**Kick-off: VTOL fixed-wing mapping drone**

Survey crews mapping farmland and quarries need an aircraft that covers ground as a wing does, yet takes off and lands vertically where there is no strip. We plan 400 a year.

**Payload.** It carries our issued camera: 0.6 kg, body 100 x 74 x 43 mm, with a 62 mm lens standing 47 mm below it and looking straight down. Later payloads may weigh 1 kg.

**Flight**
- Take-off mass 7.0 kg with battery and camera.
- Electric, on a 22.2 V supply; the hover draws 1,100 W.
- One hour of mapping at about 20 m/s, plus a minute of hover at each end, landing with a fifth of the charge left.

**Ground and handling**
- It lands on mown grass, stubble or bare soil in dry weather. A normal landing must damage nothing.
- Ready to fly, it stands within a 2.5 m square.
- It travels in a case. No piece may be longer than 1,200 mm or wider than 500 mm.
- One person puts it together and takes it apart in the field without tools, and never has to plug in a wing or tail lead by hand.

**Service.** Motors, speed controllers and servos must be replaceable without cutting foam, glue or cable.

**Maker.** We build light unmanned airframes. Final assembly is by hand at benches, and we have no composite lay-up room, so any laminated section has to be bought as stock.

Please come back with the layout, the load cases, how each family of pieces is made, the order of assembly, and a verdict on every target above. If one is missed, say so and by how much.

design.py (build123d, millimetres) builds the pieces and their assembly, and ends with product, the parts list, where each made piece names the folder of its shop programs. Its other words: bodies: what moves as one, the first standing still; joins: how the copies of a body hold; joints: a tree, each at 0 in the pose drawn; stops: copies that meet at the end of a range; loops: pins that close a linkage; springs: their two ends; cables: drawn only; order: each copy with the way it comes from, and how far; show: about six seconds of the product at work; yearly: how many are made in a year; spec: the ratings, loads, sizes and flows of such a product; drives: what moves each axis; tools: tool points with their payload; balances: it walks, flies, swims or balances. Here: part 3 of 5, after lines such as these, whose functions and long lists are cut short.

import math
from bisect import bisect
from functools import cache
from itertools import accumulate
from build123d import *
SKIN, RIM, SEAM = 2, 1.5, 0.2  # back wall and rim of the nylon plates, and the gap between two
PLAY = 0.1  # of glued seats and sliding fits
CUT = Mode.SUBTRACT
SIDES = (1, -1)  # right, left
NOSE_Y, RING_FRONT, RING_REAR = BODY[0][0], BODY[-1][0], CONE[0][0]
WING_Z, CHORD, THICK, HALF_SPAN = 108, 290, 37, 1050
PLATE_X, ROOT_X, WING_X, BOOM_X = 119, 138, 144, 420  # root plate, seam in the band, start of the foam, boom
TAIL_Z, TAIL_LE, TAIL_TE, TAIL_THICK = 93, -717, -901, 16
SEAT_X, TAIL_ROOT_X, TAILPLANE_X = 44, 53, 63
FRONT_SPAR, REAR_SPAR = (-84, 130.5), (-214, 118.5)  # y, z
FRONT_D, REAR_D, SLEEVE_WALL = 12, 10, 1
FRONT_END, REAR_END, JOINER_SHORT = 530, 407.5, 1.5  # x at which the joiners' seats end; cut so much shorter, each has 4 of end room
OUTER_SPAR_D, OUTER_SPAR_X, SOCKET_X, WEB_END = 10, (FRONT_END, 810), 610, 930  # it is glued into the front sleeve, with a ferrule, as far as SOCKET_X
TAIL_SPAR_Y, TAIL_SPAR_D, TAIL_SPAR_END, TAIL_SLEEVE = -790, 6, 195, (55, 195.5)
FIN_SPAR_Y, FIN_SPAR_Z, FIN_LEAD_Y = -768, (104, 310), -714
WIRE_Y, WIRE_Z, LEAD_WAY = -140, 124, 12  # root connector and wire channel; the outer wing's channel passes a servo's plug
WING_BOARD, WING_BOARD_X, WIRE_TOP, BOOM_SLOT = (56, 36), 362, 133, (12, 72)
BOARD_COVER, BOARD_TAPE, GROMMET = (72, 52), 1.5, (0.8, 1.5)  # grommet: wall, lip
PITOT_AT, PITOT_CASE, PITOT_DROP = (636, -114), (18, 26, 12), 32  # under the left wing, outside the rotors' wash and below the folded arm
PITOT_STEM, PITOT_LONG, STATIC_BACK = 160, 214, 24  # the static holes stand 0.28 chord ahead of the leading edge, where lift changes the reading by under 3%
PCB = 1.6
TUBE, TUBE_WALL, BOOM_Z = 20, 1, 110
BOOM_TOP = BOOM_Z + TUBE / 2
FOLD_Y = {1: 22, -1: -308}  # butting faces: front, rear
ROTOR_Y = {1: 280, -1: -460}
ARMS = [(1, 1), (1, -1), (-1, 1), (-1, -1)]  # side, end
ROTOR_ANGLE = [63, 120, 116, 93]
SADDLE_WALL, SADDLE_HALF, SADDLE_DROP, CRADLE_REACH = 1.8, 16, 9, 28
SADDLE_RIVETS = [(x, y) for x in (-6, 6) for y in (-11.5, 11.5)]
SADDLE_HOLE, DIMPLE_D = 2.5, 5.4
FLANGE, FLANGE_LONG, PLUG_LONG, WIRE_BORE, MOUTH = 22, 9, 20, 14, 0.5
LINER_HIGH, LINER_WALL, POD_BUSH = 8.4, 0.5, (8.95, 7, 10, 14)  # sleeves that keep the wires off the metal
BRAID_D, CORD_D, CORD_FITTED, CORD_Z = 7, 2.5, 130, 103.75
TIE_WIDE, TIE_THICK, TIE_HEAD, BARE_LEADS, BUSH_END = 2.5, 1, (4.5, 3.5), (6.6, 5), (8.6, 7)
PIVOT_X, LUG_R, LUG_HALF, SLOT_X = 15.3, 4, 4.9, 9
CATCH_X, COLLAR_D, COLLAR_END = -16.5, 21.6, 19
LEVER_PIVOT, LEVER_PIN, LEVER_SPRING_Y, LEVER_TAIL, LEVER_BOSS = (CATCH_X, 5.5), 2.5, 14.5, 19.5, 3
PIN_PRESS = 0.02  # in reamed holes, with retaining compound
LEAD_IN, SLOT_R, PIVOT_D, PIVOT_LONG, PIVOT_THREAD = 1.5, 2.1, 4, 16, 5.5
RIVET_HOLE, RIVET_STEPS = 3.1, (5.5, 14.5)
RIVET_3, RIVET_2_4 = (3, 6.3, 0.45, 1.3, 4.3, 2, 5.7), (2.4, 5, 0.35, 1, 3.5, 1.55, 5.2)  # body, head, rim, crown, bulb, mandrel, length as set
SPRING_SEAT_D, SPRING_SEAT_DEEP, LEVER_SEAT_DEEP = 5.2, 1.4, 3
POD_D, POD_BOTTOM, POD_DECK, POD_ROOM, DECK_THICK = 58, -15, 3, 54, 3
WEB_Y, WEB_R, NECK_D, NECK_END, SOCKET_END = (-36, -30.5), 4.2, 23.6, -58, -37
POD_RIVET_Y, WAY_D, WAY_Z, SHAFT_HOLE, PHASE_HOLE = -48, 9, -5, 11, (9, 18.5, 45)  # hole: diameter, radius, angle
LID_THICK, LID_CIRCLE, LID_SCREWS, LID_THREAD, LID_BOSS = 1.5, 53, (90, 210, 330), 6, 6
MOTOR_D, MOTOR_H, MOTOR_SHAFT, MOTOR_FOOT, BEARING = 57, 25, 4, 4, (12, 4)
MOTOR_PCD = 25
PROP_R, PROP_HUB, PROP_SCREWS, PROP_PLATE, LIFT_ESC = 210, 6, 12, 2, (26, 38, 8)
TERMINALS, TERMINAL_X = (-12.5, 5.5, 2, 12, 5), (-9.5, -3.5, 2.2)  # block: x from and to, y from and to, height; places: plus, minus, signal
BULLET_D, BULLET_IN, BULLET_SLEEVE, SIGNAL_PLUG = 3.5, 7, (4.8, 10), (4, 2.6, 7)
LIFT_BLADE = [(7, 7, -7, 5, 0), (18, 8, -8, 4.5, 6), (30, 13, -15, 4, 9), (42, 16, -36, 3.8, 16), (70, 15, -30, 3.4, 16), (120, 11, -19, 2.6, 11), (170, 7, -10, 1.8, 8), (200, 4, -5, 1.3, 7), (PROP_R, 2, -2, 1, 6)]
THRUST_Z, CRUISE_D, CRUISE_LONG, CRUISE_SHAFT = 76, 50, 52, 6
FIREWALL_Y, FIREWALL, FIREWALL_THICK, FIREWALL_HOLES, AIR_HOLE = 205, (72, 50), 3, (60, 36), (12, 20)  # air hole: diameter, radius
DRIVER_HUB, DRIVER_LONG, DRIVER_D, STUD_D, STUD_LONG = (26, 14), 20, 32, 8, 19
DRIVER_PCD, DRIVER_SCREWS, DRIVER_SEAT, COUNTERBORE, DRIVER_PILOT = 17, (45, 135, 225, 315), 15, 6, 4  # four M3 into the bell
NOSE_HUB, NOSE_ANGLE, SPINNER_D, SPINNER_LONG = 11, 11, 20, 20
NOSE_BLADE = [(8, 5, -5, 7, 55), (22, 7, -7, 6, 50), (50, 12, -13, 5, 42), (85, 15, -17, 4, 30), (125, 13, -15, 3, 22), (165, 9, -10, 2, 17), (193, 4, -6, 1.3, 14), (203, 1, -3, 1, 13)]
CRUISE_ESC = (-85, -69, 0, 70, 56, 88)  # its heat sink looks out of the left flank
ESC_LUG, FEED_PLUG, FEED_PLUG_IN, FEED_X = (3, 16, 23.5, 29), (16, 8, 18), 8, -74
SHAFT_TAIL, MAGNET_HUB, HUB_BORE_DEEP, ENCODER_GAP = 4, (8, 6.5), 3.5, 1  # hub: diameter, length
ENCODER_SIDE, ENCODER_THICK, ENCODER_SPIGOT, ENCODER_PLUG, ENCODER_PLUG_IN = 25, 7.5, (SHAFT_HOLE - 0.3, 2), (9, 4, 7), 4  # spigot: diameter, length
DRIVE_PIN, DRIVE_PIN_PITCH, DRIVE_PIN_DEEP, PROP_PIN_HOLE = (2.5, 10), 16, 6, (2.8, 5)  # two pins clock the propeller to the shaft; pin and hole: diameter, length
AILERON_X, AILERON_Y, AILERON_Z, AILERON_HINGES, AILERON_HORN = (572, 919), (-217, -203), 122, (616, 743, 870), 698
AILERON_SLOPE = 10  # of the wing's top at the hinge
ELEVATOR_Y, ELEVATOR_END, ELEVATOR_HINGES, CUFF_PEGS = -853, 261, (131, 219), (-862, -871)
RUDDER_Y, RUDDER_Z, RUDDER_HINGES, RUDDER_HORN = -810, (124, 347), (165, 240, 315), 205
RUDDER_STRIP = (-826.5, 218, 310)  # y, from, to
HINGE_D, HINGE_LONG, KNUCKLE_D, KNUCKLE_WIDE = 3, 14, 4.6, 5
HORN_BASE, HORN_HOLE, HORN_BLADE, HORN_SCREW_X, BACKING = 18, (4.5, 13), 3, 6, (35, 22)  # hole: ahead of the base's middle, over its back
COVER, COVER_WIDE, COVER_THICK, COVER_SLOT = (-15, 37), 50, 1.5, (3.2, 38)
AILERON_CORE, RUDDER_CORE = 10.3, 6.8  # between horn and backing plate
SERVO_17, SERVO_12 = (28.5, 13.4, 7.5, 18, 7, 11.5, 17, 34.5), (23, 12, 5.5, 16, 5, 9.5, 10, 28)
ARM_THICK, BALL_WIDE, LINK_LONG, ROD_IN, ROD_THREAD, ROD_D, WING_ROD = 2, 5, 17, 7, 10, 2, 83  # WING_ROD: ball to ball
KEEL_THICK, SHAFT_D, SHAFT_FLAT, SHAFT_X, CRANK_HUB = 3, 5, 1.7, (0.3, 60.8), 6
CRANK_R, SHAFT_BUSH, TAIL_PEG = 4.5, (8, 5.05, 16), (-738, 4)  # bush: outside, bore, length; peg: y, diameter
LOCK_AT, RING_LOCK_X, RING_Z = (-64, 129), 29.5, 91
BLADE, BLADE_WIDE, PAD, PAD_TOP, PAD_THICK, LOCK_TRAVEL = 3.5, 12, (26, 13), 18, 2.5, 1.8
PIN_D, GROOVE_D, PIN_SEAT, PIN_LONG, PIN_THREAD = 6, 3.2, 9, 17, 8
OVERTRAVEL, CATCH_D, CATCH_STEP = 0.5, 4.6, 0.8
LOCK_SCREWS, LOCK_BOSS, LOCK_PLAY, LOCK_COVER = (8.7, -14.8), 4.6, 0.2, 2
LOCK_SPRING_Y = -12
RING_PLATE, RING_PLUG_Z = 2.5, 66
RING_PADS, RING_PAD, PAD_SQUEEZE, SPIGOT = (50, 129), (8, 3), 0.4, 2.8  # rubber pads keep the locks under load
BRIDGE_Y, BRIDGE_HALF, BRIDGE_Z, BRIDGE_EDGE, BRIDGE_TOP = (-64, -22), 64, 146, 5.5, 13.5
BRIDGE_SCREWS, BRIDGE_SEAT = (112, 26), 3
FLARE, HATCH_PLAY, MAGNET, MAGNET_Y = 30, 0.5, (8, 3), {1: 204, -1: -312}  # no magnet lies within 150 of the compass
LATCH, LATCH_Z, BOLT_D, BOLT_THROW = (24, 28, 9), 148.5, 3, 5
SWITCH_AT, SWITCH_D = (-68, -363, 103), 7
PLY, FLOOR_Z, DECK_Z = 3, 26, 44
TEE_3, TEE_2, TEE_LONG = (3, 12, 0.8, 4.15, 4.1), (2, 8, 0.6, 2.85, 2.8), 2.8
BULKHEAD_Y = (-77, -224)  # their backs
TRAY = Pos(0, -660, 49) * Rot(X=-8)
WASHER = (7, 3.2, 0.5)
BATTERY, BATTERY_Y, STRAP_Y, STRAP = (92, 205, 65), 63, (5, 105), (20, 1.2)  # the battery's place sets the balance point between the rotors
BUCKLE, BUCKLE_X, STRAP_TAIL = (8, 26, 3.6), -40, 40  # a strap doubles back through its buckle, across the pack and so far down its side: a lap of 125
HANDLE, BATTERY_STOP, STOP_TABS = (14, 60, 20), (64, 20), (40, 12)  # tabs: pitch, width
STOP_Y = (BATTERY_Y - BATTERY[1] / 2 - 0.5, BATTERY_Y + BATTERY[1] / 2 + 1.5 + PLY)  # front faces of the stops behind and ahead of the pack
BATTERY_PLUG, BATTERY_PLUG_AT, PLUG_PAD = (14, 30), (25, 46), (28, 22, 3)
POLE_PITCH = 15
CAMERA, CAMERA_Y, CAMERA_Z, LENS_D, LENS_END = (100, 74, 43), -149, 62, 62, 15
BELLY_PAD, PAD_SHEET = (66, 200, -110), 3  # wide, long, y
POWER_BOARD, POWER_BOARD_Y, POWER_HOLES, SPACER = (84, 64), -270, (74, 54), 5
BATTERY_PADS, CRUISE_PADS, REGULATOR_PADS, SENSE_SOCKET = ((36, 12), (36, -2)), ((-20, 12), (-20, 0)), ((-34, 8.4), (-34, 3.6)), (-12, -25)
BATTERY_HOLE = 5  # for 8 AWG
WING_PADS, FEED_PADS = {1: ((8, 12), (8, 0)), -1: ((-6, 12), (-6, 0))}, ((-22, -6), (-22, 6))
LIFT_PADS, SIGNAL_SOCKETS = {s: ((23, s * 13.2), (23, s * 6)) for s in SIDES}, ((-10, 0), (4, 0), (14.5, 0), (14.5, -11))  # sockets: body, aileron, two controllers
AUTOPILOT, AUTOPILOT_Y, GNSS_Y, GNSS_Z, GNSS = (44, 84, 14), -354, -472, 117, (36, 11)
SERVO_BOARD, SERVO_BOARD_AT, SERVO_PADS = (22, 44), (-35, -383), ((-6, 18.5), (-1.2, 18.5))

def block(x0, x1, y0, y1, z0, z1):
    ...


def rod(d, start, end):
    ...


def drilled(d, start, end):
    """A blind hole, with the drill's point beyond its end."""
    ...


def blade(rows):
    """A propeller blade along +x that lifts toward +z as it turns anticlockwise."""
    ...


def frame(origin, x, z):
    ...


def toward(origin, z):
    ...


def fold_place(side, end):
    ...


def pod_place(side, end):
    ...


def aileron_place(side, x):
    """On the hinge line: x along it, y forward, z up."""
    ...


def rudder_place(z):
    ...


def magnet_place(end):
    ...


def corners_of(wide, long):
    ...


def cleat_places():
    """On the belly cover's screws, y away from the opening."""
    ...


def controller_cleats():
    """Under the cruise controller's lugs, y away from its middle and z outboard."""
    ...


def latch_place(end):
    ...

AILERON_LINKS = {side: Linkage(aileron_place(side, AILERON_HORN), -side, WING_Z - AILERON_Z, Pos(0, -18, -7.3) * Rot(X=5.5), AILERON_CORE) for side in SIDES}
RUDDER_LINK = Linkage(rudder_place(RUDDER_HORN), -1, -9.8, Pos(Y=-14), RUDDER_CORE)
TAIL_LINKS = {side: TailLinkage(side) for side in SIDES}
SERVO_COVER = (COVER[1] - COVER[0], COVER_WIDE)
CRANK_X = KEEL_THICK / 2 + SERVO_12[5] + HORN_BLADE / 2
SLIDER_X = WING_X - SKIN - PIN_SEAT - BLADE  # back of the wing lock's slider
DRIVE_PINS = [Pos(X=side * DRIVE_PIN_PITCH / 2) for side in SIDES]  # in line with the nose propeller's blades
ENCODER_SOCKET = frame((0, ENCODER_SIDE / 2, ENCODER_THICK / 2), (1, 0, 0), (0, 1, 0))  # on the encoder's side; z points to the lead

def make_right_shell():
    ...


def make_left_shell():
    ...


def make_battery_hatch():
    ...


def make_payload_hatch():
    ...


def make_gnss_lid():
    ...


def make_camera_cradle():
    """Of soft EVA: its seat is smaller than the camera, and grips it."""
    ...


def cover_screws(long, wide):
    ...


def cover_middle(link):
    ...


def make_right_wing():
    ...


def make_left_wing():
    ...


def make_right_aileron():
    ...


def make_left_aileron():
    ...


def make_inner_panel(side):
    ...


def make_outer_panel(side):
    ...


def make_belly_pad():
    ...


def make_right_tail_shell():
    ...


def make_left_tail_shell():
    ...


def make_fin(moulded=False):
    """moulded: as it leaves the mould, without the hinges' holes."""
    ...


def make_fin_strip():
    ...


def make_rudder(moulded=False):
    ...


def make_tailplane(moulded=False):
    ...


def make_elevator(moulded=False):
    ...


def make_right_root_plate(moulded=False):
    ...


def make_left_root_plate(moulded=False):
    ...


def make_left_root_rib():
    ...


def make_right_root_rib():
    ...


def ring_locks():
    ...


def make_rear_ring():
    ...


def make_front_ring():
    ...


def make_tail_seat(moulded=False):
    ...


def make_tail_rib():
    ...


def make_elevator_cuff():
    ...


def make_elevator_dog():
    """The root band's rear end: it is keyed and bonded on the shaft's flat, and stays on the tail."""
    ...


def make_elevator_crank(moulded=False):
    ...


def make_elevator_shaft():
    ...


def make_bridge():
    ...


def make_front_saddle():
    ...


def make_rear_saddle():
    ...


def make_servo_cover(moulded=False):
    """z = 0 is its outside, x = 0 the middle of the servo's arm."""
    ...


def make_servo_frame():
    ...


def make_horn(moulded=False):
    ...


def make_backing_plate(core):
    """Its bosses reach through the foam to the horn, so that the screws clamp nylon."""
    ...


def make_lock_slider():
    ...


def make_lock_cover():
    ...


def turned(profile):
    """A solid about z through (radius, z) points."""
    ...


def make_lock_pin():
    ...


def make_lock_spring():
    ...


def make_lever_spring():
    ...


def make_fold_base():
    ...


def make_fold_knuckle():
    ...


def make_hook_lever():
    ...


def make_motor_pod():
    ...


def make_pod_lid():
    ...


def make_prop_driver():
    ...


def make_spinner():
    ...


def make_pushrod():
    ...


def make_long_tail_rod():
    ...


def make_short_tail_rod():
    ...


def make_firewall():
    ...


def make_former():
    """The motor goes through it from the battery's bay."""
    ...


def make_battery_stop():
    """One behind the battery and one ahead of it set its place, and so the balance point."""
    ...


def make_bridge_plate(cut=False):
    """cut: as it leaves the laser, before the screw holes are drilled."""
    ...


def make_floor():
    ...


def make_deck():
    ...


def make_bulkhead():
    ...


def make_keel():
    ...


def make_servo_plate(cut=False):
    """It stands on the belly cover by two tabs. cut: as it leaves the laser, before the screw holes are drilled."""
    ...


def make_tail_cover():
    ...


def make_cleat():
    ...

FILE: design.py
def make_power_board():
    with BuildPart() as board:
        with BuildSketch():
            Rectangle(*POWER_BOARD)
            with GridLocations(*POWER_HOLES, 2, 2):
                Circle(1.6, mode=CUT)
            for d, pads in ((BATTERY_HOLE, BATTERY_PADS), (3.75, (*WING_PADS[1], *WING_PADS[-1], *CRUISE_PADS)), (1.6, REGULATOR_PADS)):
                with Locations(*pads):
                    Circle(d / 2, mode=CUT)
        extrude(amount=PCB)
    return board.part


def make_wing_board():
    with BuildPart() as board:
        with BuildSketch():
            Rectangle(*WING_BOARD)
            for d, pads in ((3.75, FEED_PADS), (3, (*LIFT_PADS[1], *LIFT_PADS[-1]))):
                with Locations(*pads):
                    Circle(d / 2, mode=CUT)
        extrude(amount=PCB)
    return board.part


def make_servo_board():
    with BuildPart() as board:
        with BuildSketch():
            Rectangle(*SERVO_BOARD)
            with Locations(*SERVO_PADS):
                Circle(0.8, mode=CUT)
        extrude(amount=PCB)
    return board.part


# Bought: carbon tubes come cut and drilled

def plain_tube(d, bore, length):
    with BuildPart() as tube:
        with BuildSketch():
            Circle(d / 2)
            Circle(bore / 2, mode=CUT)
        extrude(amount=length)
    return tube.part


def sleeve(d, length):
    return d + 2 * SLEEVE_WALL, d + PLAY, length

def make_boom():
    ends = [FOLD_Y[end] - end * FLANGE_LONG for end in SIDES]
    with BuildPart() as boom:
        with BuildSketch(Plane.XZ.offset(-ends[0])):
            RectangleRounded(TUBE, TUBE, 1.5)
            RectangleRounded(TUBE - 2 * TUBE_WALL, TUBE - 2 * TUBE_WALL, 0.8, mode=CUT)
        extrude(amount=ends[0] - ends[1])
        with BuildSketch(Plane.XY.offset(TUBE / 2)):
            with Locations((0, WIRE_Y)):
                SlotOverall(BOOM_SLOT[1], BOOM_SLOT[0], rotation=90)
            with Locations(*((x, spar + y) for spar, _ in (FRONT_SPAR, REAR_SPAR) for x, y in SADDLE_RIVETS)):
                Circle(SADDLE_HOLE / 2)
        extrude(amount=-2 * TUBE_WALL, mode=CUT)
        with Locations(*((0, y - end * step) for y, end in zip(ends, SIDES) for step in RIVET_STEPS)):
            Cylinder(RIVET_HOLE / 2, 2 * TUBE, mode=CUT)
    return boom.part


def arm_length(end):
    return abs(ROTOR_Y[end] - FOLD_Y[end])


def make_arm(end):
    with BuildPart() as arm:
        with BuildSketch(Plane.XZ.offset(-COLLAR_END)):
            Circle(TUBE / 2)
            Circle(TUBE / 2 - TUBE_WALL, mode=CUT)
        extrude(amount=COLLAR_END - arm_length(end) - SOCKET_END)
        with Locations(*((0, COLLAR_END + step) for step in RIVET_STEPS), (0, arm_length(end) + POD_RIVET_Y)):
            Cylinder(RIVET_HOLE / 2, 2 * TUBE, mode=CUT)
    return arm.part


def make_blind_rivet(sizes, grip):
    d, head, rim, crown, bulb, mandrel, length = sizes
    bore, back = mandrel / 2, -grip
    with BuildPart() as body:
        with BuildSketch(Plane.XZ):
            with BuildLine():
                Polyline((head / 2, rim), (head / 2, 0), (d / 2, 0), (d / 2, back))
                Spline((d / 2, back), (bulb / 2, back - 0.4 * (length - grip)), (0.54 * d, -length), tangents=((1, 0), (-0.2, -1)))  # swollen by the mandrel
                Polyline((0.54 * d, -length), (bore, -length), (bore, crown))
                ThreePointArc((bore, crown), (0.32 * head, rim + 0.72 * (crown - rim)), (head / 2, rim))
            make_face()
        revolve(axis=Axis.Z)
    return body.part


def make_screw(d, length, head, high, domed=False):
    with BuildPart() as screw:
        add(turned([(0, -length), (0.38 * d, -length), (d / 2, 0.12 * d - length), (d / 2, 0), (head / 2, 0),
                    *([(head / 2, 0.15 * high), (0.42 * head, 0.55 * high), (0.22 * head, high)] if domed else [(head / 2, 0.9 * high), (0.46 * head, high)]), (0, high)]))
        with BuildSketch(Plane.XY.offset(high)):
            RegularPolygon((0.32 if domed else 0.4) * d, 6, major_radius=False)
        extrude(amount=-0.55 * high, mode=CUT)
    return screw.part


def make_shoulder_screw():
    with BuildPart() as screw:
        add([make_screw(3, PIVOT_LONG + PIVOT_THREAD, 7, 3), rod(PIVOT_D - 0.04, (0, 0, 0), (0, 0, -PIVOT_LONG))])
    return screw.part


def make_tapping_screw(length):
    with BuildPart() as screw:
        add(turned([(0, -length), (0.2, -length), (1.1, 1.76 - length), (1.1, 0), (2.1, 0), (2.1, 1.06), (1.4, 1.83), (0, 1.83)]))
        with Locations(Pos(Z=1.83), Pos(Z=1.83) * Rot(Z=90)):
            Box(2.2, 0.5, 1.8, mode=CUT)
    return screw.part


def make_nut(d, across, high):
    with BuildPart() as nut:
        with BuildSketch():
            RegularPolygon(across / 2, 6, major_radius=False)
            Circle(d / 2, mode=CUT)
        extrude(amount=high)
    return nut.part


def make_lock_nut():
    with BuildPart() as nut:
        add([make_nut(4, 7, 3.2), plain_tube(6.6, 4, 5)])
    return nut.part


def make_tee_nut(sizes):
    """Its flange seats on the wood at z = 0, and its barrel goes into it along -z; the barrel's ribs are left off"""
    d, flange, sheet, barrel, _ = sizes
    with BuildPart() as nut:
        with BuildSketch():
            Circle(flange / 2)
        extrude(amount=sheet)
        add(rod(barrel, (0, 0, 0), (0, 0, -TEE_LONG)))
        Cylinder(d / 2, 4 * TEE_LONG, mode=CUT)
    return nut.part


def make_tie(long, wide):
    """A cable tie drawn round a bundle of that size, which runs along z; its head lies toward +y."""
    with BuildPart() as tie:
        with BuildSketch():
            SlotOverall(long + 2 * TIE_THICK, wide + 2 * TIE_THICK)
            SlotOverall(long, wide, mode=CUT)
        extrude(amount=TIE_WIDE)
        add(block(-TIE_HEAD[0] / 2, TIE_HEAD[0] / 2, wide / 2 + 0.3, wide / 2 + 0.3 + TIE_HEAD[1], 0, TIE_HEAD[0]))
    return tie.part


def make_pod_bush():
    """Round in the pod's way; inside the pod, a tie squeezes its end onto the leads."""
    outer, inner, round_part, long = POD_BUSH
    with BuildPart() as bush:
        add(plain_tube(outer, inner, round_part))
        with BuildSketch(Plane.XY.offset(round_part)):
            SlotOverall(*BUSH_END)
            SlotOverall(*BARE_LEADS, mode=CUT)
        extrude(amount=long - round_part)
    return bush.part


def make_liner(length):
    """A sleeve in the wire bore, flattened between the rivets."""
    with BuildPart() as liner:
        with BuildSketch():
            Circle(WIRE_BORE / 2 - 0.03)
            Rectangle(WIRE_BORE, LINER_HIGH, mode=Mode.INTERSECT)
            SlotOverall(WIRE_BORE - 2.4 * LINER_WALL, LINER_HIGH - 2 * LINER_WALL, mode=CUT)
        extrude(amount=length)
    return liner.part


def make_grommet():
    """It lines the boom's slot; z = 0 is the boom's top."""
    (wide, long), (wall, lip) = BOOM_SLOT, GROMMET
    with BuildPart() as grommet:
        for more, z, high in ((lip, 0, wall), (0, -TUBE_WALL, TUBE_WALL), (lip, -TUBE_WALL - wall, wall)):
            with BuildSketch(Plane.XY.offset(z)):
                SlotOverall(long + 2 * more, wide + 2 * more, rotation=90)
                SlotOverall(long - 2 * wall, wide - 2 * wall, rotation=90, mode=CUT)
            extrude(amount=high)
    return grommet.part


def make_pin(d, length, edge):
    return turned([(0, 0), (d / 2 - edge, 0), (d / 2, edge), (d / 2, length - edge), (d / 2 - edge, length), (0, length)])


def make_motor_base(d, high):
    """An outrunner's mounting face lies on z = 0."""
    with BuildPart() as base:
        with BuildSketch():
            Circle(0.43 * d)
            with PolarLocations(0.43 * d, 4, 45):
                Circle(0.17 * d, mode=CUT)
            with PolarLocations(MOTOR_PCD / 2, 4):
                Circle(1.5, mode=CUT)
        extrude(amount=MOTOR_FOOT)
        add(rod(BEARING[0] + 4, (0, 0, 0), (0, 0, high - 6)))
        Cylinder(BEARING[0] / 2 - 1, 3 * high, mode=CUT)
        add([rod(BEARING[0], (0, 0, z), (0, 0, z + BEARING[1])) for z in bearing_heights(high)], mode=CUT)
    return base.part


def bearing_heights(high):
    return 0, high - 6 - BEARING[1]


def make_motor_bearing(shaft):
    return plain_tube(BEARING[0], shaft + 0.02, BEARING[1])


def make_motor_windings(d, high):
    r, z0, z1 = d / 2 - 3.5, MOTOR_FOOT + 2, high - 6
    with BuildPart() as stator:
        add([rod(2 * r - 3, (0, 0, z0), (0, 0, z1)), rod(2 * r, (0, 0, z0 + 2.5), (0, 0, z1 - 2.5))])  # coils, and the steel teeth's tips
        Cylinder(BEARING[0] / 2 + 2, 3 * high, mode=CUT)
        with PolarLocations(0.84 * r, 12):
            Box(0.6 * r, 0.07 * r, 3 * high, mode=CUT)
    return stator.part


def make_motor_bell(d, high, shaft, stub, circle, angles, tail=0):
    """The shaft's stub centres a propeller or its driver, whose screws stand on the circle; its tail stands out behind the base."""
    r, hub = d / 2, circle / 2 + 4
    with BuildPart() as bell:
        add(turned([(r - 1.5, MOTOR_FOOT + 0.5), (r, MOTOR_FOOT + 0.5), (r, high - 3), (r - 1.5, high - 1), (hub, high - 1), (hub, high), (0, high), (0, high - 5.5), (hub, high - 5.5), (hub, high - 3), (r - 1.5, high - 3)]))
        with BuildSketch(Plane.XY.offset(MOTOR_FOOT + 4)):
            Circle(r - 1.5)
            Circle(r - 3.2, mode=CUT)
            with PolarLocations(r - 2, 14):
                Rectangle(4, 1.6, mode=CUT)  # between 14 magnets
        extrude(amount=high - MOTOR_FOOT - 12)
        with PolarLocations((r + 8) / 2, 6, 30):
            add(rod(r / 4.5, (0, 0, high - 4), (0, 0, high)), mode=CUT)
        add(rod(shaft - 0.02, (0, 0, -tail), (0, 0, high + stub)))
        add([at * rod(3, (0, 0, high - 5.5), (0, 0, high)) for at in circle_of(circle, angles)], mode=CUT)
    return bell.part


def make_lift_prop(hand):
    one = blade(LIFT_BLADE) if hand > 0 else blade(LIFT_BLADE).mirror(Plane.XZ)
    with BuildPart() as prop:
        Cylinder(11.5, PROP_HUB)
        with PolarLocations(0, 2):
            add(one)
        Cylinder(2.05, 20, mode=CUT)
        with GridLocations(PROP_SCREWS, 0, 2, 1):
            Cylinder(1.6, 20, mode=CUT)
    return prop.part


def make_prop_plate():
    with BuildPart() as plate:
        with BuildSketch():
            SlotOverall(PROP_SCREWS + 8, 11)
            Circle(2.1, mode=CUT)
            with GridLocations(PROP_SCREWS, 0, 2, 1):
                Circle(1.6, mode=CUT)
        extrude(amount=PROP_PLATE)
    return plate.part


def make_nose_prop():
    with BuildPart() as prop:
        Cylinder(11.5, NOSE_HUB)
        with PolarLocations(0, 2):
            add(blade(NOSE_BLADE))
        Cylinder((STUD_D + PLAY) / 2, 30, mode=CUT)
        with Locations(*(at * Pos(Z=-NOSE_HUB / 2) for at in DRIVE_PINS)):
            add(drilled(PROP_PIN_HOLE[0], (0, 0, 0), (0, 0, PROP_PIN_HOLE[1])), mode=CUT)
    return prop.part


def make_encoder_magnet():
    """The shaft's end seats on z = 0; the magnet lies in the closed end, toward +z."""
    with BuildPart() as hub:
        add(Pos(Z=-HUB_BORE_DEEP) * make_pin(*MAGNET_HUB, 0.3))
        add(turned([(0, 0), (0, -HUB_BORE_DEEP), (CRUISE_SHAFT / 2 + 0.3, -HUB_BORE_DEEP), (CRUISE_SHAFT / 2 + 0.01, 0.3 - HUB_BORE_DEEP), (CRUISE_SHAFT / 2 + 0.01, 0)]), mode=CUT)
    return hub.part


def make_cruise_encoder():
    """It lies on the firewall at z = 0, under the motor's screws, with its spigot in the shaft's hole; its chip lies in the floor of the magnet's room."""
    (spigot, long), (wide, high, _) = ENCODER_SPIGOT, ENCODER_PLUG
    floor = SHAFT_TAIL - FIREWALL_THICK + MAGNET_HUB[1] - HUB_BORE_DEEP + ENCODER_GAP
    with BuildPart() as encoder:
        with BuildSketch():
            RectangleRounded(ENCODER_SIDE, ENCODER_SIDE, 3.5)
            with PolarLocations(MOTOR_PCD / 2, 4, 45):
                Circle(1.7, mode=CUT)
        extrude(amount=ENCODER_THICK)
        add(rod(spigot, (0, 0, 0), (0, 0, -long)))
        chamfer(encoder.edges().group_by(Axis.Z)[0], 0.3)
        add(rod(MAGNET_HUB[0] + ENCODER_GAP, (0, 0, -long), (0, 0, floor)), mode=CUT)
        add(ENCODER_SOCKET * block(-wide / 2, wide / 2, PIN_PRESS - high / 2, high / 2 - PIN_PRESS, -ENCODER_PLUG_IN, 0), mode=CUT)
    return encoder.part


def make_servo_case(servo):
    """The ears' underside lies on z = 0, the output on the z axis, the longer end toward -x."""
    length, wide, offset, under, over, arm_z, _, pitch = servo
    with BuildPart() as case:
        with BuildSketch(Plane.XY.offset(-under)):
            with Locations((-offset, 0)):
                RectangleRounded(length, wide, 0.8)
        extrude(amount=under + over)
        with BuildSketch():
            with Locations((-offset, 0)):
                RectangleRounded(pitch + 5, wide - 1, 1)
                with GridLocations(pitch, 0, 2, 1):
                    Circle(1.2, mode=CUT)
        extrude(amount=2)
        add([rod(11, (0, 0, 0), (0, 0, arm_z - 1.5)), rod(5.6, (-7, 0, 0), (-7, 0, arm_z - 1.6))])
        add(rod(4.9, (0, 0, arm_z - 6), (0, 0, arm_z)), mode=CUT)
    return case.part


def make_servo_output(servo):
    """The splined output with its arm toward +y, tapped M2."""
    arm_z, arm = servo[5:7]
    with BuildPart() as output:
        with BuildSketch(Plane.XY.offset(arm_z)):
            Polygon((-3.2, 0), (3.2, 0), (2.3, arm), (-2.3, arm), align=None)
            with Locations((0, arm)):
                Circle(2.5)
                Circle(1, mode=CUT)
        extrude(amount=ARM_THICK)
        add([rod(4.8, (0, 0, arm_z - 5.9), (0, 0, arm_z)), rod(7.4, (0, 0, arm_z - 1.3), (0, 0, arm_z + ARM_THICK)), rod(3.6, (0, 0, arm_z), (0, 0, arm_z + ARM_THICK + 1))])
    return output.part


def make_link_ball():
    with BuildPart() as ball:
        Sphere(2.4)
        Cylinder(1.7, BALL_WIDE)
        Cylinder(1.05, 2 * BALL_WIDE, mode=CUT)
    return ball.part


def make_link_socket():
    with BuildPart() as socket:
        Cylinder(3.2, 2.8)
        add(rod(4, (4, 0, 0), (LINK_LONG, 0, 0)))
        add(block(2, 5, -1.5, 1.5, -1.2, 1.2))
        Sphere(2.45, mode=CUT)
        add(rod(ROD_D, (LINK_LONG - ROD_IN - 2, 0, 0), (LINK_LONG, 0, 0)), mode=CUT)
    return socket.part


def make_hinge_leaf(fixed):
    """A pinned hinge point about x: the forked leaf points to +y."""
    s, tongue = 1 if fixed else -1, 1.2
    with BuildPart() as leaf:
        half = KNUCKLE_WIDE / 2 if fixed else tongue
        add([rod(KNUCKLE_D, (-half, 0, 0), (half, 0, 0)), block(-half, half, 0, s * 4, -1.4, 1.4), rod(HINGE_D, (0, s * 3, 0), (0, s * HINGE_LONG, 0))])
        if fixed:
            add(block(-tongue - PLAY, tongue + PLAY, -5, KNUCKLE_D / 2 + 0.3, -5, 5), mode=CUT)
        add(rod(1.2 if fixed else 1.3, (-half, 0, 0), (half, 0, 0)), mode=Mode.ADD if fixed else CUT)
    return leaf.part


def make_connector(plug, socket):
    """Its flange lies on z = 0; the solder cups go back through the wall."""
    (wide, high), socket_high, room, power, signals = plug
    top = socket_high if socket else room - socket_high - OVERTRAVEL - 0.3
    contacts = [*((s * (wide / 2 - 5), 3.5) for s in SIDES if power), *((2 * k - signals + 1, 1) for k in range(signals))]
    with BuildPart() as connector:
        add([block(-wide / 2 - 3, wide / 2 + 3, -high / 2 - 2, high / 2 + 2, 0, 1.5), block(-wide / 2 + PLAY, wide / 2 - PLAY, -high / 2 + PLAY, high / 2 - PLAY, -7, top)])
        for x, d in contacts:
            add(rod(d + PLAY, (x, 0, top - 6), (x, 0, top)) if socket else rod(d, (x, 0, top), (x, 0, top + 6.1)), mode=CUT if socket else Mode.ADD)
    return connector.part


def make_latch_case():
    wide, long, high = LATCH
    with BuildPart() as case:
        add(block(-wide / 2, wide / 2, 0, long, 0, high))
        add([rod(BOLT_D + PLAY, (0, -1, high / 2), (0, long - 3, high / 2)), block(-2.1, 2.1, 8, 12 + BOLT_THROW, high / 2 - 2, high)], mode=CUT)
        with Locations((0, long / 2, high)), GridLocations(wide - 8, long - 10, 2, 2):
            Cylinder(1.8, 2, mode=CUT)
    return case.part


def make_latch_bolt():
    high = LATCH[2]
    with BuildPart() as bolt:
        add([rod(BOLT_D, (0, 0.5 - BOLT_THROW, high / 2), (0, 19, high / 2)), rod(4, (0, 10, high / 2), (0, 10, high + 3))])
    return bolt.part


def make_case(wide, long, high, corner=2):
    with BuildPart() as case:
        with BuildSketch():
            RectangleRounded(wide, long, corner)
        extrude(amount=high)
    return case.part


def make_autopilot():
    with BuildPart() as autopilot:
        add(make_case(*AUTOPILOT, 5))
        with Locations((0, 0, AUTOPILOT[2])), GridLocations(22, 12, 2, 6):
            Box(12, 4.5, 8, mode=CUT)  # keyed sockets
    return autopilot.part


def terminal(k):
    """On a lift controller, at the face of its block; z points to the leads."""
    return frame((TERMINAL_X[k], TERMINALS[2], LIFT_ESC[2] + TERMINALS[4] / 2), (1, 0, 0), (0, -1, 0))


def make_lift_controller():
    """Plus is a pin and minus a socket, so that the leads can't be crossed."""
    wide, high, _ = SIGNAL_PLUG
    with BuildPart() as controller:
        add([make_case(*LIFT_ESC), block(*TERMINALS[:4], LIFT_ESC[2], LIFT_ESC[2] + TERMINALS[4]), terminal(0) * rod(BULLET_D, (0, 0, 0), (0, 0, BULLET_IN))])
        add([terminal(1) * rod(BULLET_D, (0, 0, 0), (0, 0, -BULLET_IN)), terminal(2) * block(-wide / 2, wide / 2, PIN_PRESS - high / 2, high / 2 - PIN_PRESS, -4, 0)], mode=CUT)
    return controller.part


def make_bullet(socket):
    """In its shrunk sleeve; z runs toward its lead."""
    with BuildPart() as bullet:
        add(rod(BULLET_SLEEVE[0], (0, 0, 0), (0, 0, BULLET_SLEEVE[1])))
        add(rod(BULLET_D, (0, 0, 0), (0, 0, BULLET_IN if socket else -BULLET_IN)), mode=CUT if socket else Mode.ADD)
    return bullet.part


def make_cruise_controller():
    x0, x1, y0, y1, z0, z1 = CRUISE_ESC
    with BuildPart() as controller:
        Box(x1 - x0, y1 - y0, z1 - z0)
        with Locations(*(((x0 - x1) / 2, 0, 4 * k) for k in range(-3, 4))):
            Box(8, y1 - y0 + 2, 2, mode=CUT)  # between the fins
        (thick, wide, screw, end), (plug_wide, plug_high, _) = ESC_LUG, FEED_PLUG
        inner, rear, feed = (x1 - x0) / 2, (y0 - y1) / 2, FEED_X - (x0 + x1) / 2
        add(block(inner - thick, inner, -wide / 2, wide / 2, -end, end))
        add([rod(3.4, (0, 0, s * screw), (inner + 1, 0, s * screw)) for s in SIDES], mode=CUT)
        add(block(feed - plug_high / 2 + PIN_PRESS, feed + plug_high / 2 - PIN_PRESS, rear - 1, rear + FEED_PLUG_IN, -plug_wide / 2, plug_wide / 2), mode=CUT)
    return controller.part


def make_camera():
    with BuildPart() as camera:
        add([make_case(*CAMERA, 8), rod(LENS_D, (0, 0, 0), (0, 0, LENS_END - CAMERA_Z))])
        add(rod(LENS_D - 16, (0, 0, LENS_END - CAMERA_Z), (0, 0, LENS_END - CAMERA_Z + 3)), mode=CUT)
    return camera.part


def make_strap():
    wide, high = BATTERY[0], BATTERY[2] + PLY
    with BuildPart() as strap:
        with BuildSketch(Plane.XZ):
            RectangleRounded(wide + 2 * STRAP[1], high + 2 * STRAP[1], STRAP[1])
            Rectangle(wide, high, mode=CUT)
        extrude(amount=STRAP[0] / 2, both=True)
        top, side = high / 2 + STRAP[1], wide / 2 + STRAP[1]
        with BuildSketch(Plane.XZ):  # the end that is doubled back
            Polygon((BUCKLE_X, top - PLAY), (side - STRAP[1], top - STRAP[1] / 2), (side - PLAY, top - STRAP[1] - PLAY), (side - PLAY, top - STRAP_TAIL), (side + STRAP[1], top - STRAP_TAIL),
                    (side + STRAP[1], top), (side, top + STRAP[1]), (BUCKLE_X, top + STRAP[1]), align=None)
        extrude(amount=STRAP[0] / 2, both=True)
        add(Pos(BUCKLE_X, 0, high / 2) * make_case(*BUCKLE))
    return strap.part


def make_battery():
    """The pack comes with a webbing handle over its middle."""
    wide, long, high = HANDLE
    with BuildPart() as battery:
        with BuildSketch(Plane.YZ):
            with Locations((0, BATTERY[2])):
                RectangleRounded(long, 2 * high, 12)
                RectangleRounded(long - 3, 2 * high - 3, 10.5, mode=CUT)
        extrude(amount=wide / 2, both=True)
        add(make_case(*BATTERY, 8))
    return battery.part


def make_battery_connector(socket):
    """The socket is the pack's live half, and lies on a pad on it; the aircraft's plug has its pins in a shroud. z runs forward."""
    wide, high = (size / 2 - PLAY for size in BATTERY_PLUG)
    shroud = 1.2 + PLAY * socket
    nose = block(shroud - wide, wide - shroud, shroud - high, high - shroud, 0.5 * socket, 12)
    with BuildPart() as connector:
        add(block(-wide, wide, -high, high, *((12, 34) if socket else (-12, 12))))
        add(nose, mode=Mode.ADD if socket else CUT)
        add([rod(8, (0, s * POLE_PITCH / 2, 0), (0, s * POLE_PITCH / 2, 12 if socket else 10)) for s in SIDES], mode=CUT if socket else Mode.ADD)
    return connector.part


def make_airspeed_sensor():
    """Its flange lies under the wing, on z = 0; the probe points forward."""
    wide, long, high = PITOT_CASE
    with BuildPart() as sensor:
        add([make_case(wide, long, high), Pos(Z=-1) * make_case(wide + 8, long + 8, 1, 4)])
        with BuildSketch():
            SlotOverall(20, 7, rotation=90)
        extrude(amount=-PITOT_DROP - 4)
        add([rod(d, (0, 0, -PITOT_DROP), (0, y, -PITOT_DROP)) for d, y in ((6, PITOT_STEM), (4, PITOT_LONG))])
        add([rod(1.5, (0, PITOT_LONG - 8, -PITOT_DROP), (0, PITOT_LONG, -PITOT_DROP)), rod(0.8, *((x, PITOT_LONG - STATIC_BACK, -PITOT_DROP) for x in (-3, 3)))], mode=CUT)  # total and static pressure
    return sensor.part


def make_antenna_cap():
    return turned([(0, -7), (3, -7), (3, 0), (6, 0), (6, 1.5), (4.5, 2.5), (0, 2.5)])


def make_arming_button():
    return turned([(0, -15), (SWITCH_D / 2, -15), (SWITCH_D / 2, 1), (2.2, 1), (2.2, 2.5), (0, 2.5)])


# Where the copies stand

def along_x(x, y, z, side=1):
    """z along the span, x forward."""
    return frame((side * x, y, z), (0, 1, 0), (side, 0, 0))


def tail_place(side):
    return Pos(Z=TAIL_Z) * Rot(Y=90 - 90 * side)


def circle_of(diameter, angles):
    return [Rot(Z=angle) * Pos(X=diameter / 2) for angle in angles]


def link_ends(link):
    """On each ball: x toward the other one, z toward its screw's head."""
    return [frame(a, b - a, link.screw_way) for a, b in (link.balls, link.balls[::-1])]


def ear_screws(link, servo):
    return [link.servo * Pos(s * servo[7] / 2 - servo[2], 0, 2) for s in SIDES]


def rivet_pair(place, y, half):
    return [place * Rot(Y=turn) * Pos(0, y, half) for turn in (0, 180)]


FLIP = Rot(X=180)
FOLDS, PODS = [fold_place(*arm) for arm in ARMS], [pod_place(*arm) for arm in ARMS]
MOTORS = [pod * Pos(Z=POD_DECK) for pod in PODS]
ROTORS = [Pos(motor.position) * Rot(Z=angle) for motor, angle in zip(MOTORS, ROTOR_ANGLE)]
MOTOR_SCREWS = circle_of(MOTOR_PCD, (0, 90, 180, 270))
CRUISE = frame((0, FIREWALL_Y, THRUST_Z), (1, 0, 0), (0, 1, 0))
CRUISE_ROTOR = CRUISE * Rot(Z=-NOSE_ANGLE)
DRIVER = CRUISE_ROTOR * Pos(Z=CRUISE_LONG)
ENCODER = CRUISE * Pos(Z=-FIREWALL_THICK) * FLIP * Rot(Z=45)
FRONT_RING, REAR_RING = frame((0, RING_FRONT, 0), (1, 0, 0), (0, -1, 0)), frame((0, RING_REAR, 0), (-1, 0, 0), (0, 1, 0))
LOCKS = [*(frame((s * SLIDER_X, *LOCK_AT), (0, s, 0), (s, 0, 0)) for s in SIDES), *(REAR_RING * lock for lock in reversed(ring_locks()))]
HINGES = [*(aileron_place(s, x) * Rot(X=AILERON_SLOPE) for s in SIDES for x in AILERON_HINGES), *map(rudder_place, RUDDER_HINGES),
          *(Pos(s * x, ELEVATOR_Y, TAIL_Z) for s in SIDES for x in ELEVATOR_HINGES)]
HORN_LINKS, CRANK_LINKS = [*AILERON_LINKS.values(), RUDDER_LINK], list(TAIL_LINKS.values())
LINKS = HORN_LINKS + CRANK_LINKS
MAGNETS = [magnet_place(end) for end in SIDES]
BRIDGE = Pos(0, sum(BRIDGE_Y) / 2, BRIDGE_Z)
DECK_TOP, BATTERY_TOP = DECK_Z + PLY, FLOOR_Z + PLY + BATTERY[2]
POWER = Pos(0, POWER_BOARD_Y, DECK_TOP + SPACER)
POWER_POSTS = [Pos(x * POWER_HOLES[0] / 2, POWER_BOARD_Y + y * POWER_HOLES[1] / 2, DECK_TOP) for x, y in ARMS]
BOARD_COVERS = [Pos(s * WING_BOARD_X, WIRE_Y, WING_Z) * Rot(Z=90 - 90 * s) for s in SIDES]
WING_BOARDS = [place * Pos(Z=WIRE_TOP - WING_Z - BOARD_TAPE) * FLIP for place in BOARD_COVERS]  # on the pocket's roof, their sockets toward the cover
COVERS = [*((cover_middle(link), SERVO_COVER) for link in HORN_LINKS), *((place, BOARD_COVER) for place in BOARD_COVERS)]
BATTERY_SOCKET = frame((*BATTERY_PLUG_AT, BATTERY_TOP + PLUG_PAD[2] + BATTERY_PLUG[0] / 2 - PLAY), (0, 0, 1), (0, 1, 0))
SLEEVE_END = ROOT_X - 0.5
SERVO_SUPPLY = Pos(*SERVO_BOARD_AT, DECK_TOP + BOARD_TAPE)
CONTROLLERS = [pod * Pos(Z=POD_BOTTOM) for pod in PODS]
LEADS_Z = CORD_Z + (CORD_D + BRAID_D) / 2
# Carbon tubes: outside, bore, length
TUBES = {"Front joiner": (FRONT_D, FRONT_D - 3, 2 * (FRONT_END - JOINER_SHORT)), "Rear joiner": (REAR_D, REAR_D - 4, 2 * (REAR_END - JOINER_SHORT)),
         "Front body sleeve": sleeve(FRONT_D, 2 * SLEEVE_END), "Rear body sleeve": sleeve(REAR_D, 2 * SLEEVE_END),
         "Front wing sleeve": sleeve(FRONT_D, SOCKET_X - ROOT_X), "Rear wing sleeve": sleeve(REAR_D, REAR_END - ROOT_X),
         "Spar ferrule": (FRONT_D, OUTER_SPAR_D + PLAY, SOCKET_X - OUTER_SPAR_X[0]),
         "Outer spar": (OUTER_SPAR_D, OUTER_SPAR_D - 2, OUTER_SPAR_X[1] - OUTER_SPAR_X[0]), "Tail joiner": (TAIL_SPAR_D, TAIL_SPAR_D - 2, 2 * TAIL_SPAR_END),
         "Tail sleeve": sleeve(TAIL_SPAR_D, TAIL_SLEEVE[1] - TAIL_SLEEVE[0]), "Fin spar": (TAIL_SPAR_D, TAIL_SPAR_D - 2, FIN_SPAR_Z[1] - FIN_SPAR_Z[0])}

if __name__ == "__main__":
    tube = {name: plain_tube(*sizes) for name, sizes in TUBES.items()}
    front_arm, rear_arm, prop_ccw, prop_cw = make_arm(1), make_arm(-1), make_lift_prop(1), make_lift_prop(-1)
    fold_rivet, pod_rivet, saddle_rivet = make_blind_rivet(RIVET_3, 3.35), make_blind_rivet(RIVET_3, 2.95), make_blind_rivet(RIVET_2_4, SADDLE_WALL + TUBE_WALL)
    motor_screw, small_tapper, small_screw, small_nut = make_screw(3, 6, 5.7, 1.65, True), make_tapping_screw(6.5), make_screw(2, 8, 3.8, 2), make_nut(2, 4, 1.6)
    tee_nut, small_tee_nut = make_tee_nut(TEE_3), make_tee_nut(TEE_2)
    assembly = Compound(children=[
        Pos() * make_right_shell(),  # Right shell-1
        Pos() * make_left_shell(),  # Left shell-1
        Pos() * make_battery_hatch(),  # Battery hatch-1
        Pos() * make_payload_hatch(),  # Payload hatch-1
        Pos() * make_gnss_lid(),  # GNSS lid-1
        Pos(Y=BELLY_PAD[2]) * make_belly_pad(),  # Belly pad-1
        Pos(Z=FLOOR_Z) * make_floor(),  # Floor-1
        *[Plane.XZ.offset(-y) * Pos(Y=FLOOR_Z + PLY) * make_battery_stop() for y in STOP_Y],  # Battery stop
        Pos(Z=DECK_Z) * make_deck(),  # Deck-1
        *[Plane.XZ.offset(-y - PLY) * make_bulkhead() for y in BULKHEAD_Y],  # Bulkhead
        Pos(0, CAMERA_Y, FLOOR_Z + PLY) * make_camera_cradle(),  # Camera cradle-1
        BRIDGE * Pos(Z=-PLY) * make_bridge_plate(),  # Bridge plate-1
        BRIDGE * make_bridge(),  # Bridge-1
        *[BRIDGE * at * Pos(Z=BRIDGE_SEAT) * small_screw for at in corners_of(*BRIDGE_SCREWS)],  # Bridge screw
        *[BRIDGE * at * Pos(Z=-PLY) * FLIP * small_tee_nut for at in corners_of(*BRIDGE_SCREWS)],  # Bridge nut
        *[place * turn * make_pin(*MAGNET, 0.2) for place in MAGNETS for turn in (FLIP, Pos())],  # Magnet
        *[latch_place(end) * make_latch_case() for end in SIDES],  # Latch case
        *[latch_place(end) * make_latch_bolt() for end in SIDES],  # Latch bolt
        along_x(PLATE_X, 0, 0) * make_right_root_plate(),  # Right root plate-1
        along_x(-PLATE_X, 0, 0) * make_left_root_plate(),  # Left root plate-1
        along_x(-SLEEVE_END, *FRONT_SPAR) * tube["Front body sleeve"],  # Front body sleeve-1
        along_x(-SLEEVE_END, *REAR_SPAR) * tube["Rear body sleeve"],  # Rear body sleeve-1
        along_x(JOINER_SHORT - FRONT_END, *FRONT_SPAR) * tube["Front joiner"],  # Front joiner-1
        along_x(JOINER_SHORT - REAR_END, *REAR_SPAR) * tube["Rear joiner"],  # Rear joiner-1
        FRONT_RING * make_front_ring(),  # Front ring-1
        *[FRONT_RING * Pos(0, z, RING_PLATE) * make_pin(*RING_PAD, 0.2) for z in RING_PADS],  # Ring pad

        # Cruise drive
        Plane.XZ.offset(-FIREWALL_Y - PLY) * make_former(),  # Former-1
        CRUISE * Pos(Z=-FIREWALL_THICK) * make_firewall(),  # Firewall-1
        *[CRUISE * at * Pos(Z=-FIREWALL_THICK) * FLIP * make_screw(3, 10, 5.5, 3) for at in corners_of(*FIREWALL_HOLES)],  # Former screw
        *[CRUISE * at * Pos(Z=PLY) * tee_nut for at in corners_of(*FIREWALL_HOLES)],  # Former nut
        CRUISE * make_motor_base(CRUISE_D, CRUISE_LONG),  # Cruise motor base-1
        CRUISE * make_motor_windings(CRUISE_D, CRUISE_LONG),  # Cruise motor windings-1
        *[CRUISE * Pos(Z=z) * make_motor_bearing(CRUISE_SHAFT) for z in bearing_heights(CRUISE_LONG)],  # Cruise motor bearing
        CRUISE_ROTOR * make_motor_bell(CRUISE_D, CRUISE_LONG, CRUISE_SHAFT, DRIVER_PILOT, DRIVER_PCD, DRIVER_SCREWS, SHAFT_TAIL),  # Cruise motor bell-1
        CRUISE_ROTOR * Pos(Z=-SHAFT_TAIL) * FLIP * make_encoder_magnet(),  # Encoder magnet-1
        ENCODER * make_cruise_encoder(),  # Cruise encoder-1
        ENCODER * ENCODER_SOCKET * Pos(Z=-ENCODER_PLUG_IN) * make_case(*ENCODER_PLUG, 0.2),  # Encoder plug-1

        *[CRUISE * at * Pos(Z=-FIREWALL_THICK - ENCODER_THICK) * FLIP * make_screw(3, 14, 5.7, 1.65, True) for at in MOTOR_SCREWS],  # Firewall screw
        DRIVER * make_prop_driver(),  # Prop driver-1
        *[DRIVER * at * Pos(Z=DRIVER_LONG - DRIVE_PIN_DEEP) * make_pin(*DRIVE_PIN, 0.25) for at in DRIVE_PINS],  # Drive pin
        *[DRIVER * at * Pos(Z=DRIVER_SEAT) * make_screw(3, 20, 5.5, 3) for at in circle_of(DRIVER_PCD, DRIVER_SCREWS)],  # Driver screw
        DRIVER * Pos(Z=DRIVER_LONG + NOSE_HUB / 2) * make_nose_prop(),  # Nose propeller-1
        DRIVER * Pos(Z=DRIVER_LONG + NOSE_HUB) * make_spinner(),  # Spinner-1

        # Wings
        Pos() * make_right_wing(),  # Right wing-1
        Pos() * make_left_wing(),  # Left wing-1
        Pos() * make_right_aileron(),  # Right aileron-1
        Pos() * make_left_aileron(),  # Left aileron-1
        along_x(WING_X, 0, 0) * make_right_root_rib(),  # Right root rib-1
        along_x(-WING_X, 0, 0) * make_left_root_rib(),  # Left root rib-1
        *[along_x(ROOT_X + 0.5, *FRONT_SPAR, s) * tube["Front wing sleeve"] for s in SIDES],  # Front wing sleeve
        *[along_x(ROOT_X + 0.5, *REAR_SPAR, s) * tube["Rear wing sleeve"] for s in SIDES],  # Rear wing sleeve
        *[along_x(OUTER_SPAR_X[0] + 0.5, *FRONT_SPAR, s) * tube["Spar ferrule"] for s in SIDES],  # Spar ferrule
        *[along_x(OUTER_SPAR_X[0] + 0.5, *FRONT_SPAR, s) * tube["Outer spar"] for s in SIDES],  # Outer spar
        Pos() * make_inner_panel(1),  # Right inner panel-1
        Pos() * make_inner_panel(-1),  # Left inner panel-1
        Pos() * make_outer_panel(1),  # Right outer panel-1
        Pos() * make_outer_panel(-1),  # Left outer panel-1
        *[Pos(s * BOOM_X, 0, BOOM_Z) * make_boom() for s in SIDES],  # Boom
        *[Pos(s * BOOM_X, WIRE_Y, BOOM_TOP) * make_grommet() for s in SIDES],  # Boom grommet
        *[frame((s * BOOM_X, WIRE_Y + end * CORD_FITTED / 2, LEADS_Z - CORD_D / 2), (0, 0, 1), (0, -end, 0)) * make_tie(BRAID_D + CORD_D, BRAID_D) for s, end in ARMS],  # Lead tie
        *[Pos(s * BOOM_X, FRONT_SPAR[0], BOOM_TOP) * make_front_saddle() for s in SIDES],  # Front saddle
        *[Pos(s * BOOM_X, REAR_SPAR[0], BOOM_TOP) * Rot(Z=90 - 90 * s) * make_rear_saddle() for s in SIDES],  # Rear saddle
        *[Pos(s * BOOM_X + x, spar + y, BOOM_TOP + SADDLE_WALL) * saddle_rivet for s in SIDES for spar, _ in (FRONT_SPAR, REAR_SPAR) for x, y in SADDLE_RIVETS],  # Saddle rivet

        # Folding arms and lift drives
        *[fold * make_fold_base() for fold in FOLDS],  # Fold base
        *[fold * make_fold_knuckle() for fold in FOLDS],  # Fold knuckle
        *[fold * frame((0, -MOUTH, 0), (1, 0, 0), (0, -1, 0)) * make_liner(FLANGE_LONG + PLUG_LONG) for fold in FOLDS],  # Base liner
        *[fold * frame((0, MOUTH, 0), (1, 0, 0), (0, 1, 0)) * make_liner(COLLAR_END + PLUG_LONG) for fold in FOLDS],  # Knuckle liner
        *[fold * make_hook_lever() for fold in FOLDS],  # Hook lever
        *[fold * toward((SPRING_SEAT_DEEP - COLLAR_D / 2, LEVER_SPRING_Y, 0), (-1, 0, 0)) * make_lever_spring() for fold in FOLDS],  # Lever spring
        *[fold * Pos(*LEVER_PIVOT, -10) * make_pin(LEVER_PIN, 20, 0.25) for fold in FOLDS],  # Lever pin
        *[fold * Pos(PIVOT_X, 0, FLANGE / 2) * make_shoulder_screw() for fold in FOLDS],  # Pivot screw
        *[at * fold_rivet for fold in FOLDS for step in RIVET_STEPS for at in rivet_pair(fold, -FLANGE_LONG - step, TUBE / 2)],  # Boom rivet
        *[at * fold_rivet for fold in FOLDS for step in RIVET_STEPS for at in rivet_pair(fold, COLLAR_END + step, TUBE / 2)],  # Arm rivet
        *[fold_place(s, 1) * front_arm for s in SIDES],  # Front arm
        *[fold_place(s, -1) * rear_arm for s in SIDES],  # Rear arm
        *[pod * make_motor_pod() for pod in PODS],  # Motor pod
        *[at * pod_rivet for pod in PODS for at in rivet_pair(pod, POD_RIVET_Y, NECK_D / 2)],  # Pod rivet
        *[pod * frame((0, SOCKET_END + MOUTH, WAY_Z), (1, 0, 0), (0, 1, 0)) * make_pod_bush() for pod in PODS],  # Pod bush
        *[pod * frame((0, SOCKET_END + MOUTH + POD_BUSH[2], WAY_Z), (1, 0, 0), (0, 1, 0)) * make_tie(*BUSH_END) for pod in PODS],  # Pod tie
        *[pod * Pos(Z=POD_BOTTOM - LID_THICK) * make_pod_lid() for pod in PODS],  # Pod lid
        *[pod * at * Pos(Z=POD_BOTTOM - LID_THICK) * FLIP * make_screw(2.5, 6, 4.7, 1.4, True) for pod in PODS for at in circle_of(LID_CIRCLE, LID_SCREWS)],  # Lid screw
        *[place * make_lift_controller() for place in CONTROLLERS],  # Lift controller
        *[place * terminal(0) * make_bullet(True) for place in CONTROLLERS],  # Bullet socket
        *[place * terminal(1) * make_bullet(False) for place in CONTROLLERS],  # Bullet plug
        *[place * terminal(2) * Pos(Z=-4) * make_case(*SIGNAL_PLUG, 0.2) for place in CONTROLLERS],  # Signal plug
        *[motor * make_motor_base(MOTOR_D, MOTOR_H) for motor in MOTORS],  # Lift motor base
        *[motor * make_motor_windings(MOTOR_D, MOTOR_H) for motor in MOTORS],  # Lift motor windings
        *[motor * Pos(Z=z) * make_motor_bearing(MOTOR_SHAFT) for motor in MOTORS for z in bearing_heights(MOTOR_H)],  # Lift motor bearing
        *[rotor * make_motor_bell(MOTOR_D, MOTOR_H, MOTOR_SHAFT, PROP_HUB + PROP_PLATE, PROP_SCREWS, (0, 180)) for rotor in ROTORS],  # Lift motor bell
        *[motor * at * Pos(Z=-DECK_THICK) * FLIP * motor_screw for motor in MOTORS for at in MOTOR_SCREWS],  # Motor screw
        *[ROTORS[k] * Pos(Z=MOTOR_H + PROP_HUB / 2) * prop_ccw for k in (0, 3)],  # CCW propeller
        *[ROTORS[k] * Pos(Z=MOTOR_H + PROP_HUB / 2) * prop_cw for k in (1, 2)],  # CW propeller
        *[rotor * Pos(Z=MOTOR_H + PROP_HUB) * make_prop_plate() for rotor in ROTORS],  # Prop plate
        *[rotor * Pos(s * PROP_SCREWS / 2, 0, MOTOR_H + PROP_HUB + PROP_PLATE) * make_screw(3, 12, 5.7, 1.65, True) for rotor in ROTORS for s in SIDES],  # Prop screw

        # Tail
        Pos() * make_right_tail_shell(),  # Right tail shell-1
        Pos() * make_left_tail_shell(),  # Left tail shell-1
        REAR_RING * make_rear_ring(),  # Rear ring-1
        along_x(-KEEL_THICK / 2, 0, 0) * make_keel(),  # Keel-1
        along_x(-KEEL_THICK / 2, 0, 0) * make_servo_plate(),  # Servo plate-1
        TRAY * make_tail_cover(),  # Tail cover-1
        *[place * make_cleat() for place in cleat_places() + controller_cleats()],  # Cleat
        *[place * Pos(Z=-PLY) * FLIP * plain_tube(*WASHER) for place in cleat_places()],  # Tail cover washer
        *[place * Pos(Z=-PLY - WASHER[2]) * FLIP * make_screw(3, 10, 5.7, 1.65, True) for place in cleat_places()],  # Tail cover screw
        *[place * Pos(Z=PLY) * tee_nut for place in cleat_places() + controller_cleats()],  # Cleat nut
        Pos() * make_fin(),  # Fin-1
        Pos(0, FIN_SPAR_Y, FIN_SPAR_Z[0]) * tube["Fin spar"],  # Fin spar-1
        Plane.XZ.offset(-FIN_SPAR_Y - TAIL_SPAR_D / 2) * make_fin_strip(),  # Fin strip-1
        Pos() * make_rudder(),  # Rudder-1
        Pos(1.5, *RUDDER_STRIP[:2]) * make_case(3, 1, RUDDER_STRIP[2] - RUDDER_STRIP[1], 0.1),  # Rudder strip-1
        along_x(-TAIL_SPAR_END, TAIL_SPAR_Y, TAIL_Z) * tube["Tail joiner"],  # Tail joiner-1
        *[tail_place(s) * along_x(SEAT_X, 0, 0) * make_tail_seat() for s in SIDES],  # Tail seat
        *[tail_place(s) * make_tailplane() for s in SIDES],  # Tailplane
        *[along_x(TAIL_SLEEVE[0], TAIL_SPAR_Y, TAIL_Z, s) * tube["Tail sleeve"] for s in SIDES],  # Tail sleeve
        *[tail_place(s) * along_x(-TAILPLANE_X, 0, 0, -1) * make_tail_rib() for s in SIDES],  # Tail rib
        *[tail_place(s) * make_elevator() for s in SIDES],  # Elevator
        *[tail_place(s) * along_x(-TAILPLANE_X, 0, 0, -1) * make_elevator_cuff() for s in SIDES],  # Elevator cuff
        *[tail_place(s) * along_x(-TAIL_ROOT_X, 0, 0, -1) * make_elevator_dog() for s in SIDES],  # Elevator dog
        *[tail_place(s) * Pos(Y=ELEVATOR_Y) * make_elevator_shaft() for s in SIDES],  # Elevator shaft
        *[along_x(s * CRANK_X, ELEVATOR_Y, TAIL_Z) * make_elevator_crank() for s in SIDES],  # Elevator crank
        *[toward((s * CRANK_X, ELEVATOR_Y + CRANK_R, TAIL_Z), (0, 1, 0)) * make_screw(2, 6, 3.8, 2) for s in SIDES],  # Crank screw
        along_x(-SHAFT_BUSH[2] / 2, ELEVATOR_Y, TAIL_Z) * plain_tube(*SHAFT_BUSH),  # Shaft bush-1

        # Hinges, servos and linkages: right aileron, left aileron, rudder, right elevator, left elevator
        *[place * make_hinge_leaf(True) for place in HINGES],  # Hinge fork
        *[place * make_hinge_leaf(False) for place in HINGES],  # Hinge tongue
        *[place * Pos(Z=COVER_THICK) * make_servo_frame() for place, _ in COVERS[:3]],  # Servo frame
        *[link.cover * make_servo_cover() for link in HORN_LINKS],  # Servo cover
        *[place * at * FLIP * small_tapper for place, size in COVERS for at in cover_screws(*size)],  # Cover screw
        *[link.servo * make_servo_case(SERVO_17) for link in HORN_LINKS],  # Servo case
        *[link.output * make_servo_output(SERVO_17) for link in HORN_LINKS],  # Servo output
        *[link.servo * make_servo_case(SERVO_12) for link in CRANK_LINKS],  # Tail servo case
        *[link.output * make_servo_output(SERVO_12) for link in CRANK_LINKS],  # Tail servo output
        *[at * small_tapper for link in HORN_LINKS for at in ear_screws(link, SERVO_17)],  # Servo screw
        *[at * small_screw for link in CRANK_LINKS for at in ear_screws(link, SERVO_12)],  # Tail servo screw
        *[at * Pos(Z=-2 - KEEL_THICK) * FLIP * Rot(Z=30) * small_nut for link in CRANK_LINKS for at in ear_screws(link, SERVO_12)],  # Tail servo nut
        *[link.horn * make_horn() for link in HORN_LINKS],  # Horn
        *[link.backing * make_backing_plate(AILERON_CORE) for link in AILERON_LINKS.values()],  # Aileron backing
        RUDDER_LINK.backing * make_backing_plate(RUDDER_CORE),  # Rudder backing-1
        *[link.horn * Pos(s * HORN_SCREW_X, 0, SKIN) * make_tapping_screw(9.5) for link in HORN_LINKS for s in SIDES],  # Horn screw
        *[link_ends(link)[0] * make_pushrod() for link in HORN_LINKS],  # Pushrod
        link_ends(TAIL_LINKS[1])[0] * make_long_tail_rod(),  # Long tail rod-1
        link_ends(TAIL_LINKS[-1])[0] * make_short_tail_rod(),  # Short tail rod-1
        *[end * make_link_socket() for link in LINKS for end in link_ends(link)],  # Link socket
        *[end * toward((LINK_LONG, 0, 0), (1, 0, 0)) * small_nut for link in LINKS for end in link_ends(link)],  # Jam nut
        *[end * make_link_ball() for link in LINKS for end in link_ends(link)],  # Link ball
        *[link_ends(link)[0] * Pos(Z=BALL_WIDE / 2) * small_screw for link in LINKS],  # Arm screw
        *[link_ends(link)[1] * Pos(Z=BALL_WIDE / 2) * make_screw(2, 10, 3.8, 2) for link in LINKS],  # Ball screw
        *[link_ends(link)[1] * Pos(Z=-BALL_WIDE / 2 - HORN_BLADE) * FLIP * small_nut for link in LINKS],  # Ball nut

        # Locks: right wing, left wing, right and left in the tail ring
        *[lock * Pos(Z=LOCK_PLAY) * make_lock_slider() for lock in LOCKS[:2]],  # Wing lock slider
        *[lock * Pos(Z=LOCK_PLAY) * make_lock_slider() for lock in LOCKS[2:]],  # Tail lock slider
        *[lock * toward((0, LOCK_SPRING_Y, BLADE / 2), (0, 1, 0)) * make_lock_spring() for lock in LOCKS],  # Lock spring
        *[lock * Pos(Z=BLADE + LOCK_PLAY) * make_lock_cover() for lock in LOCKS],  # Lock cover
        *[lock * Pos(0, y, BLADE + LOCK_PLAY + LOCK_COVER) * small_tapper for lock in LOCKS for y in LOCK_SCREWS],  # Lock screw
        *[lock * Pos(Z=BLADE + PIN_SEAT) * FLIP * make_lock_pin() for lock in LOCKS],  # Lock pin
        *[lock * Pos(Z=BLADE + PIN_SEAT + wall) * make_lock_nut() for lock, wall in zip(LOCKS, (SKIN, SKIN, RING_PLATE, RING_PLATE))],  # Lock nut

        # Electrics and payload
        POWER * make_power_board(),  # Power board-1
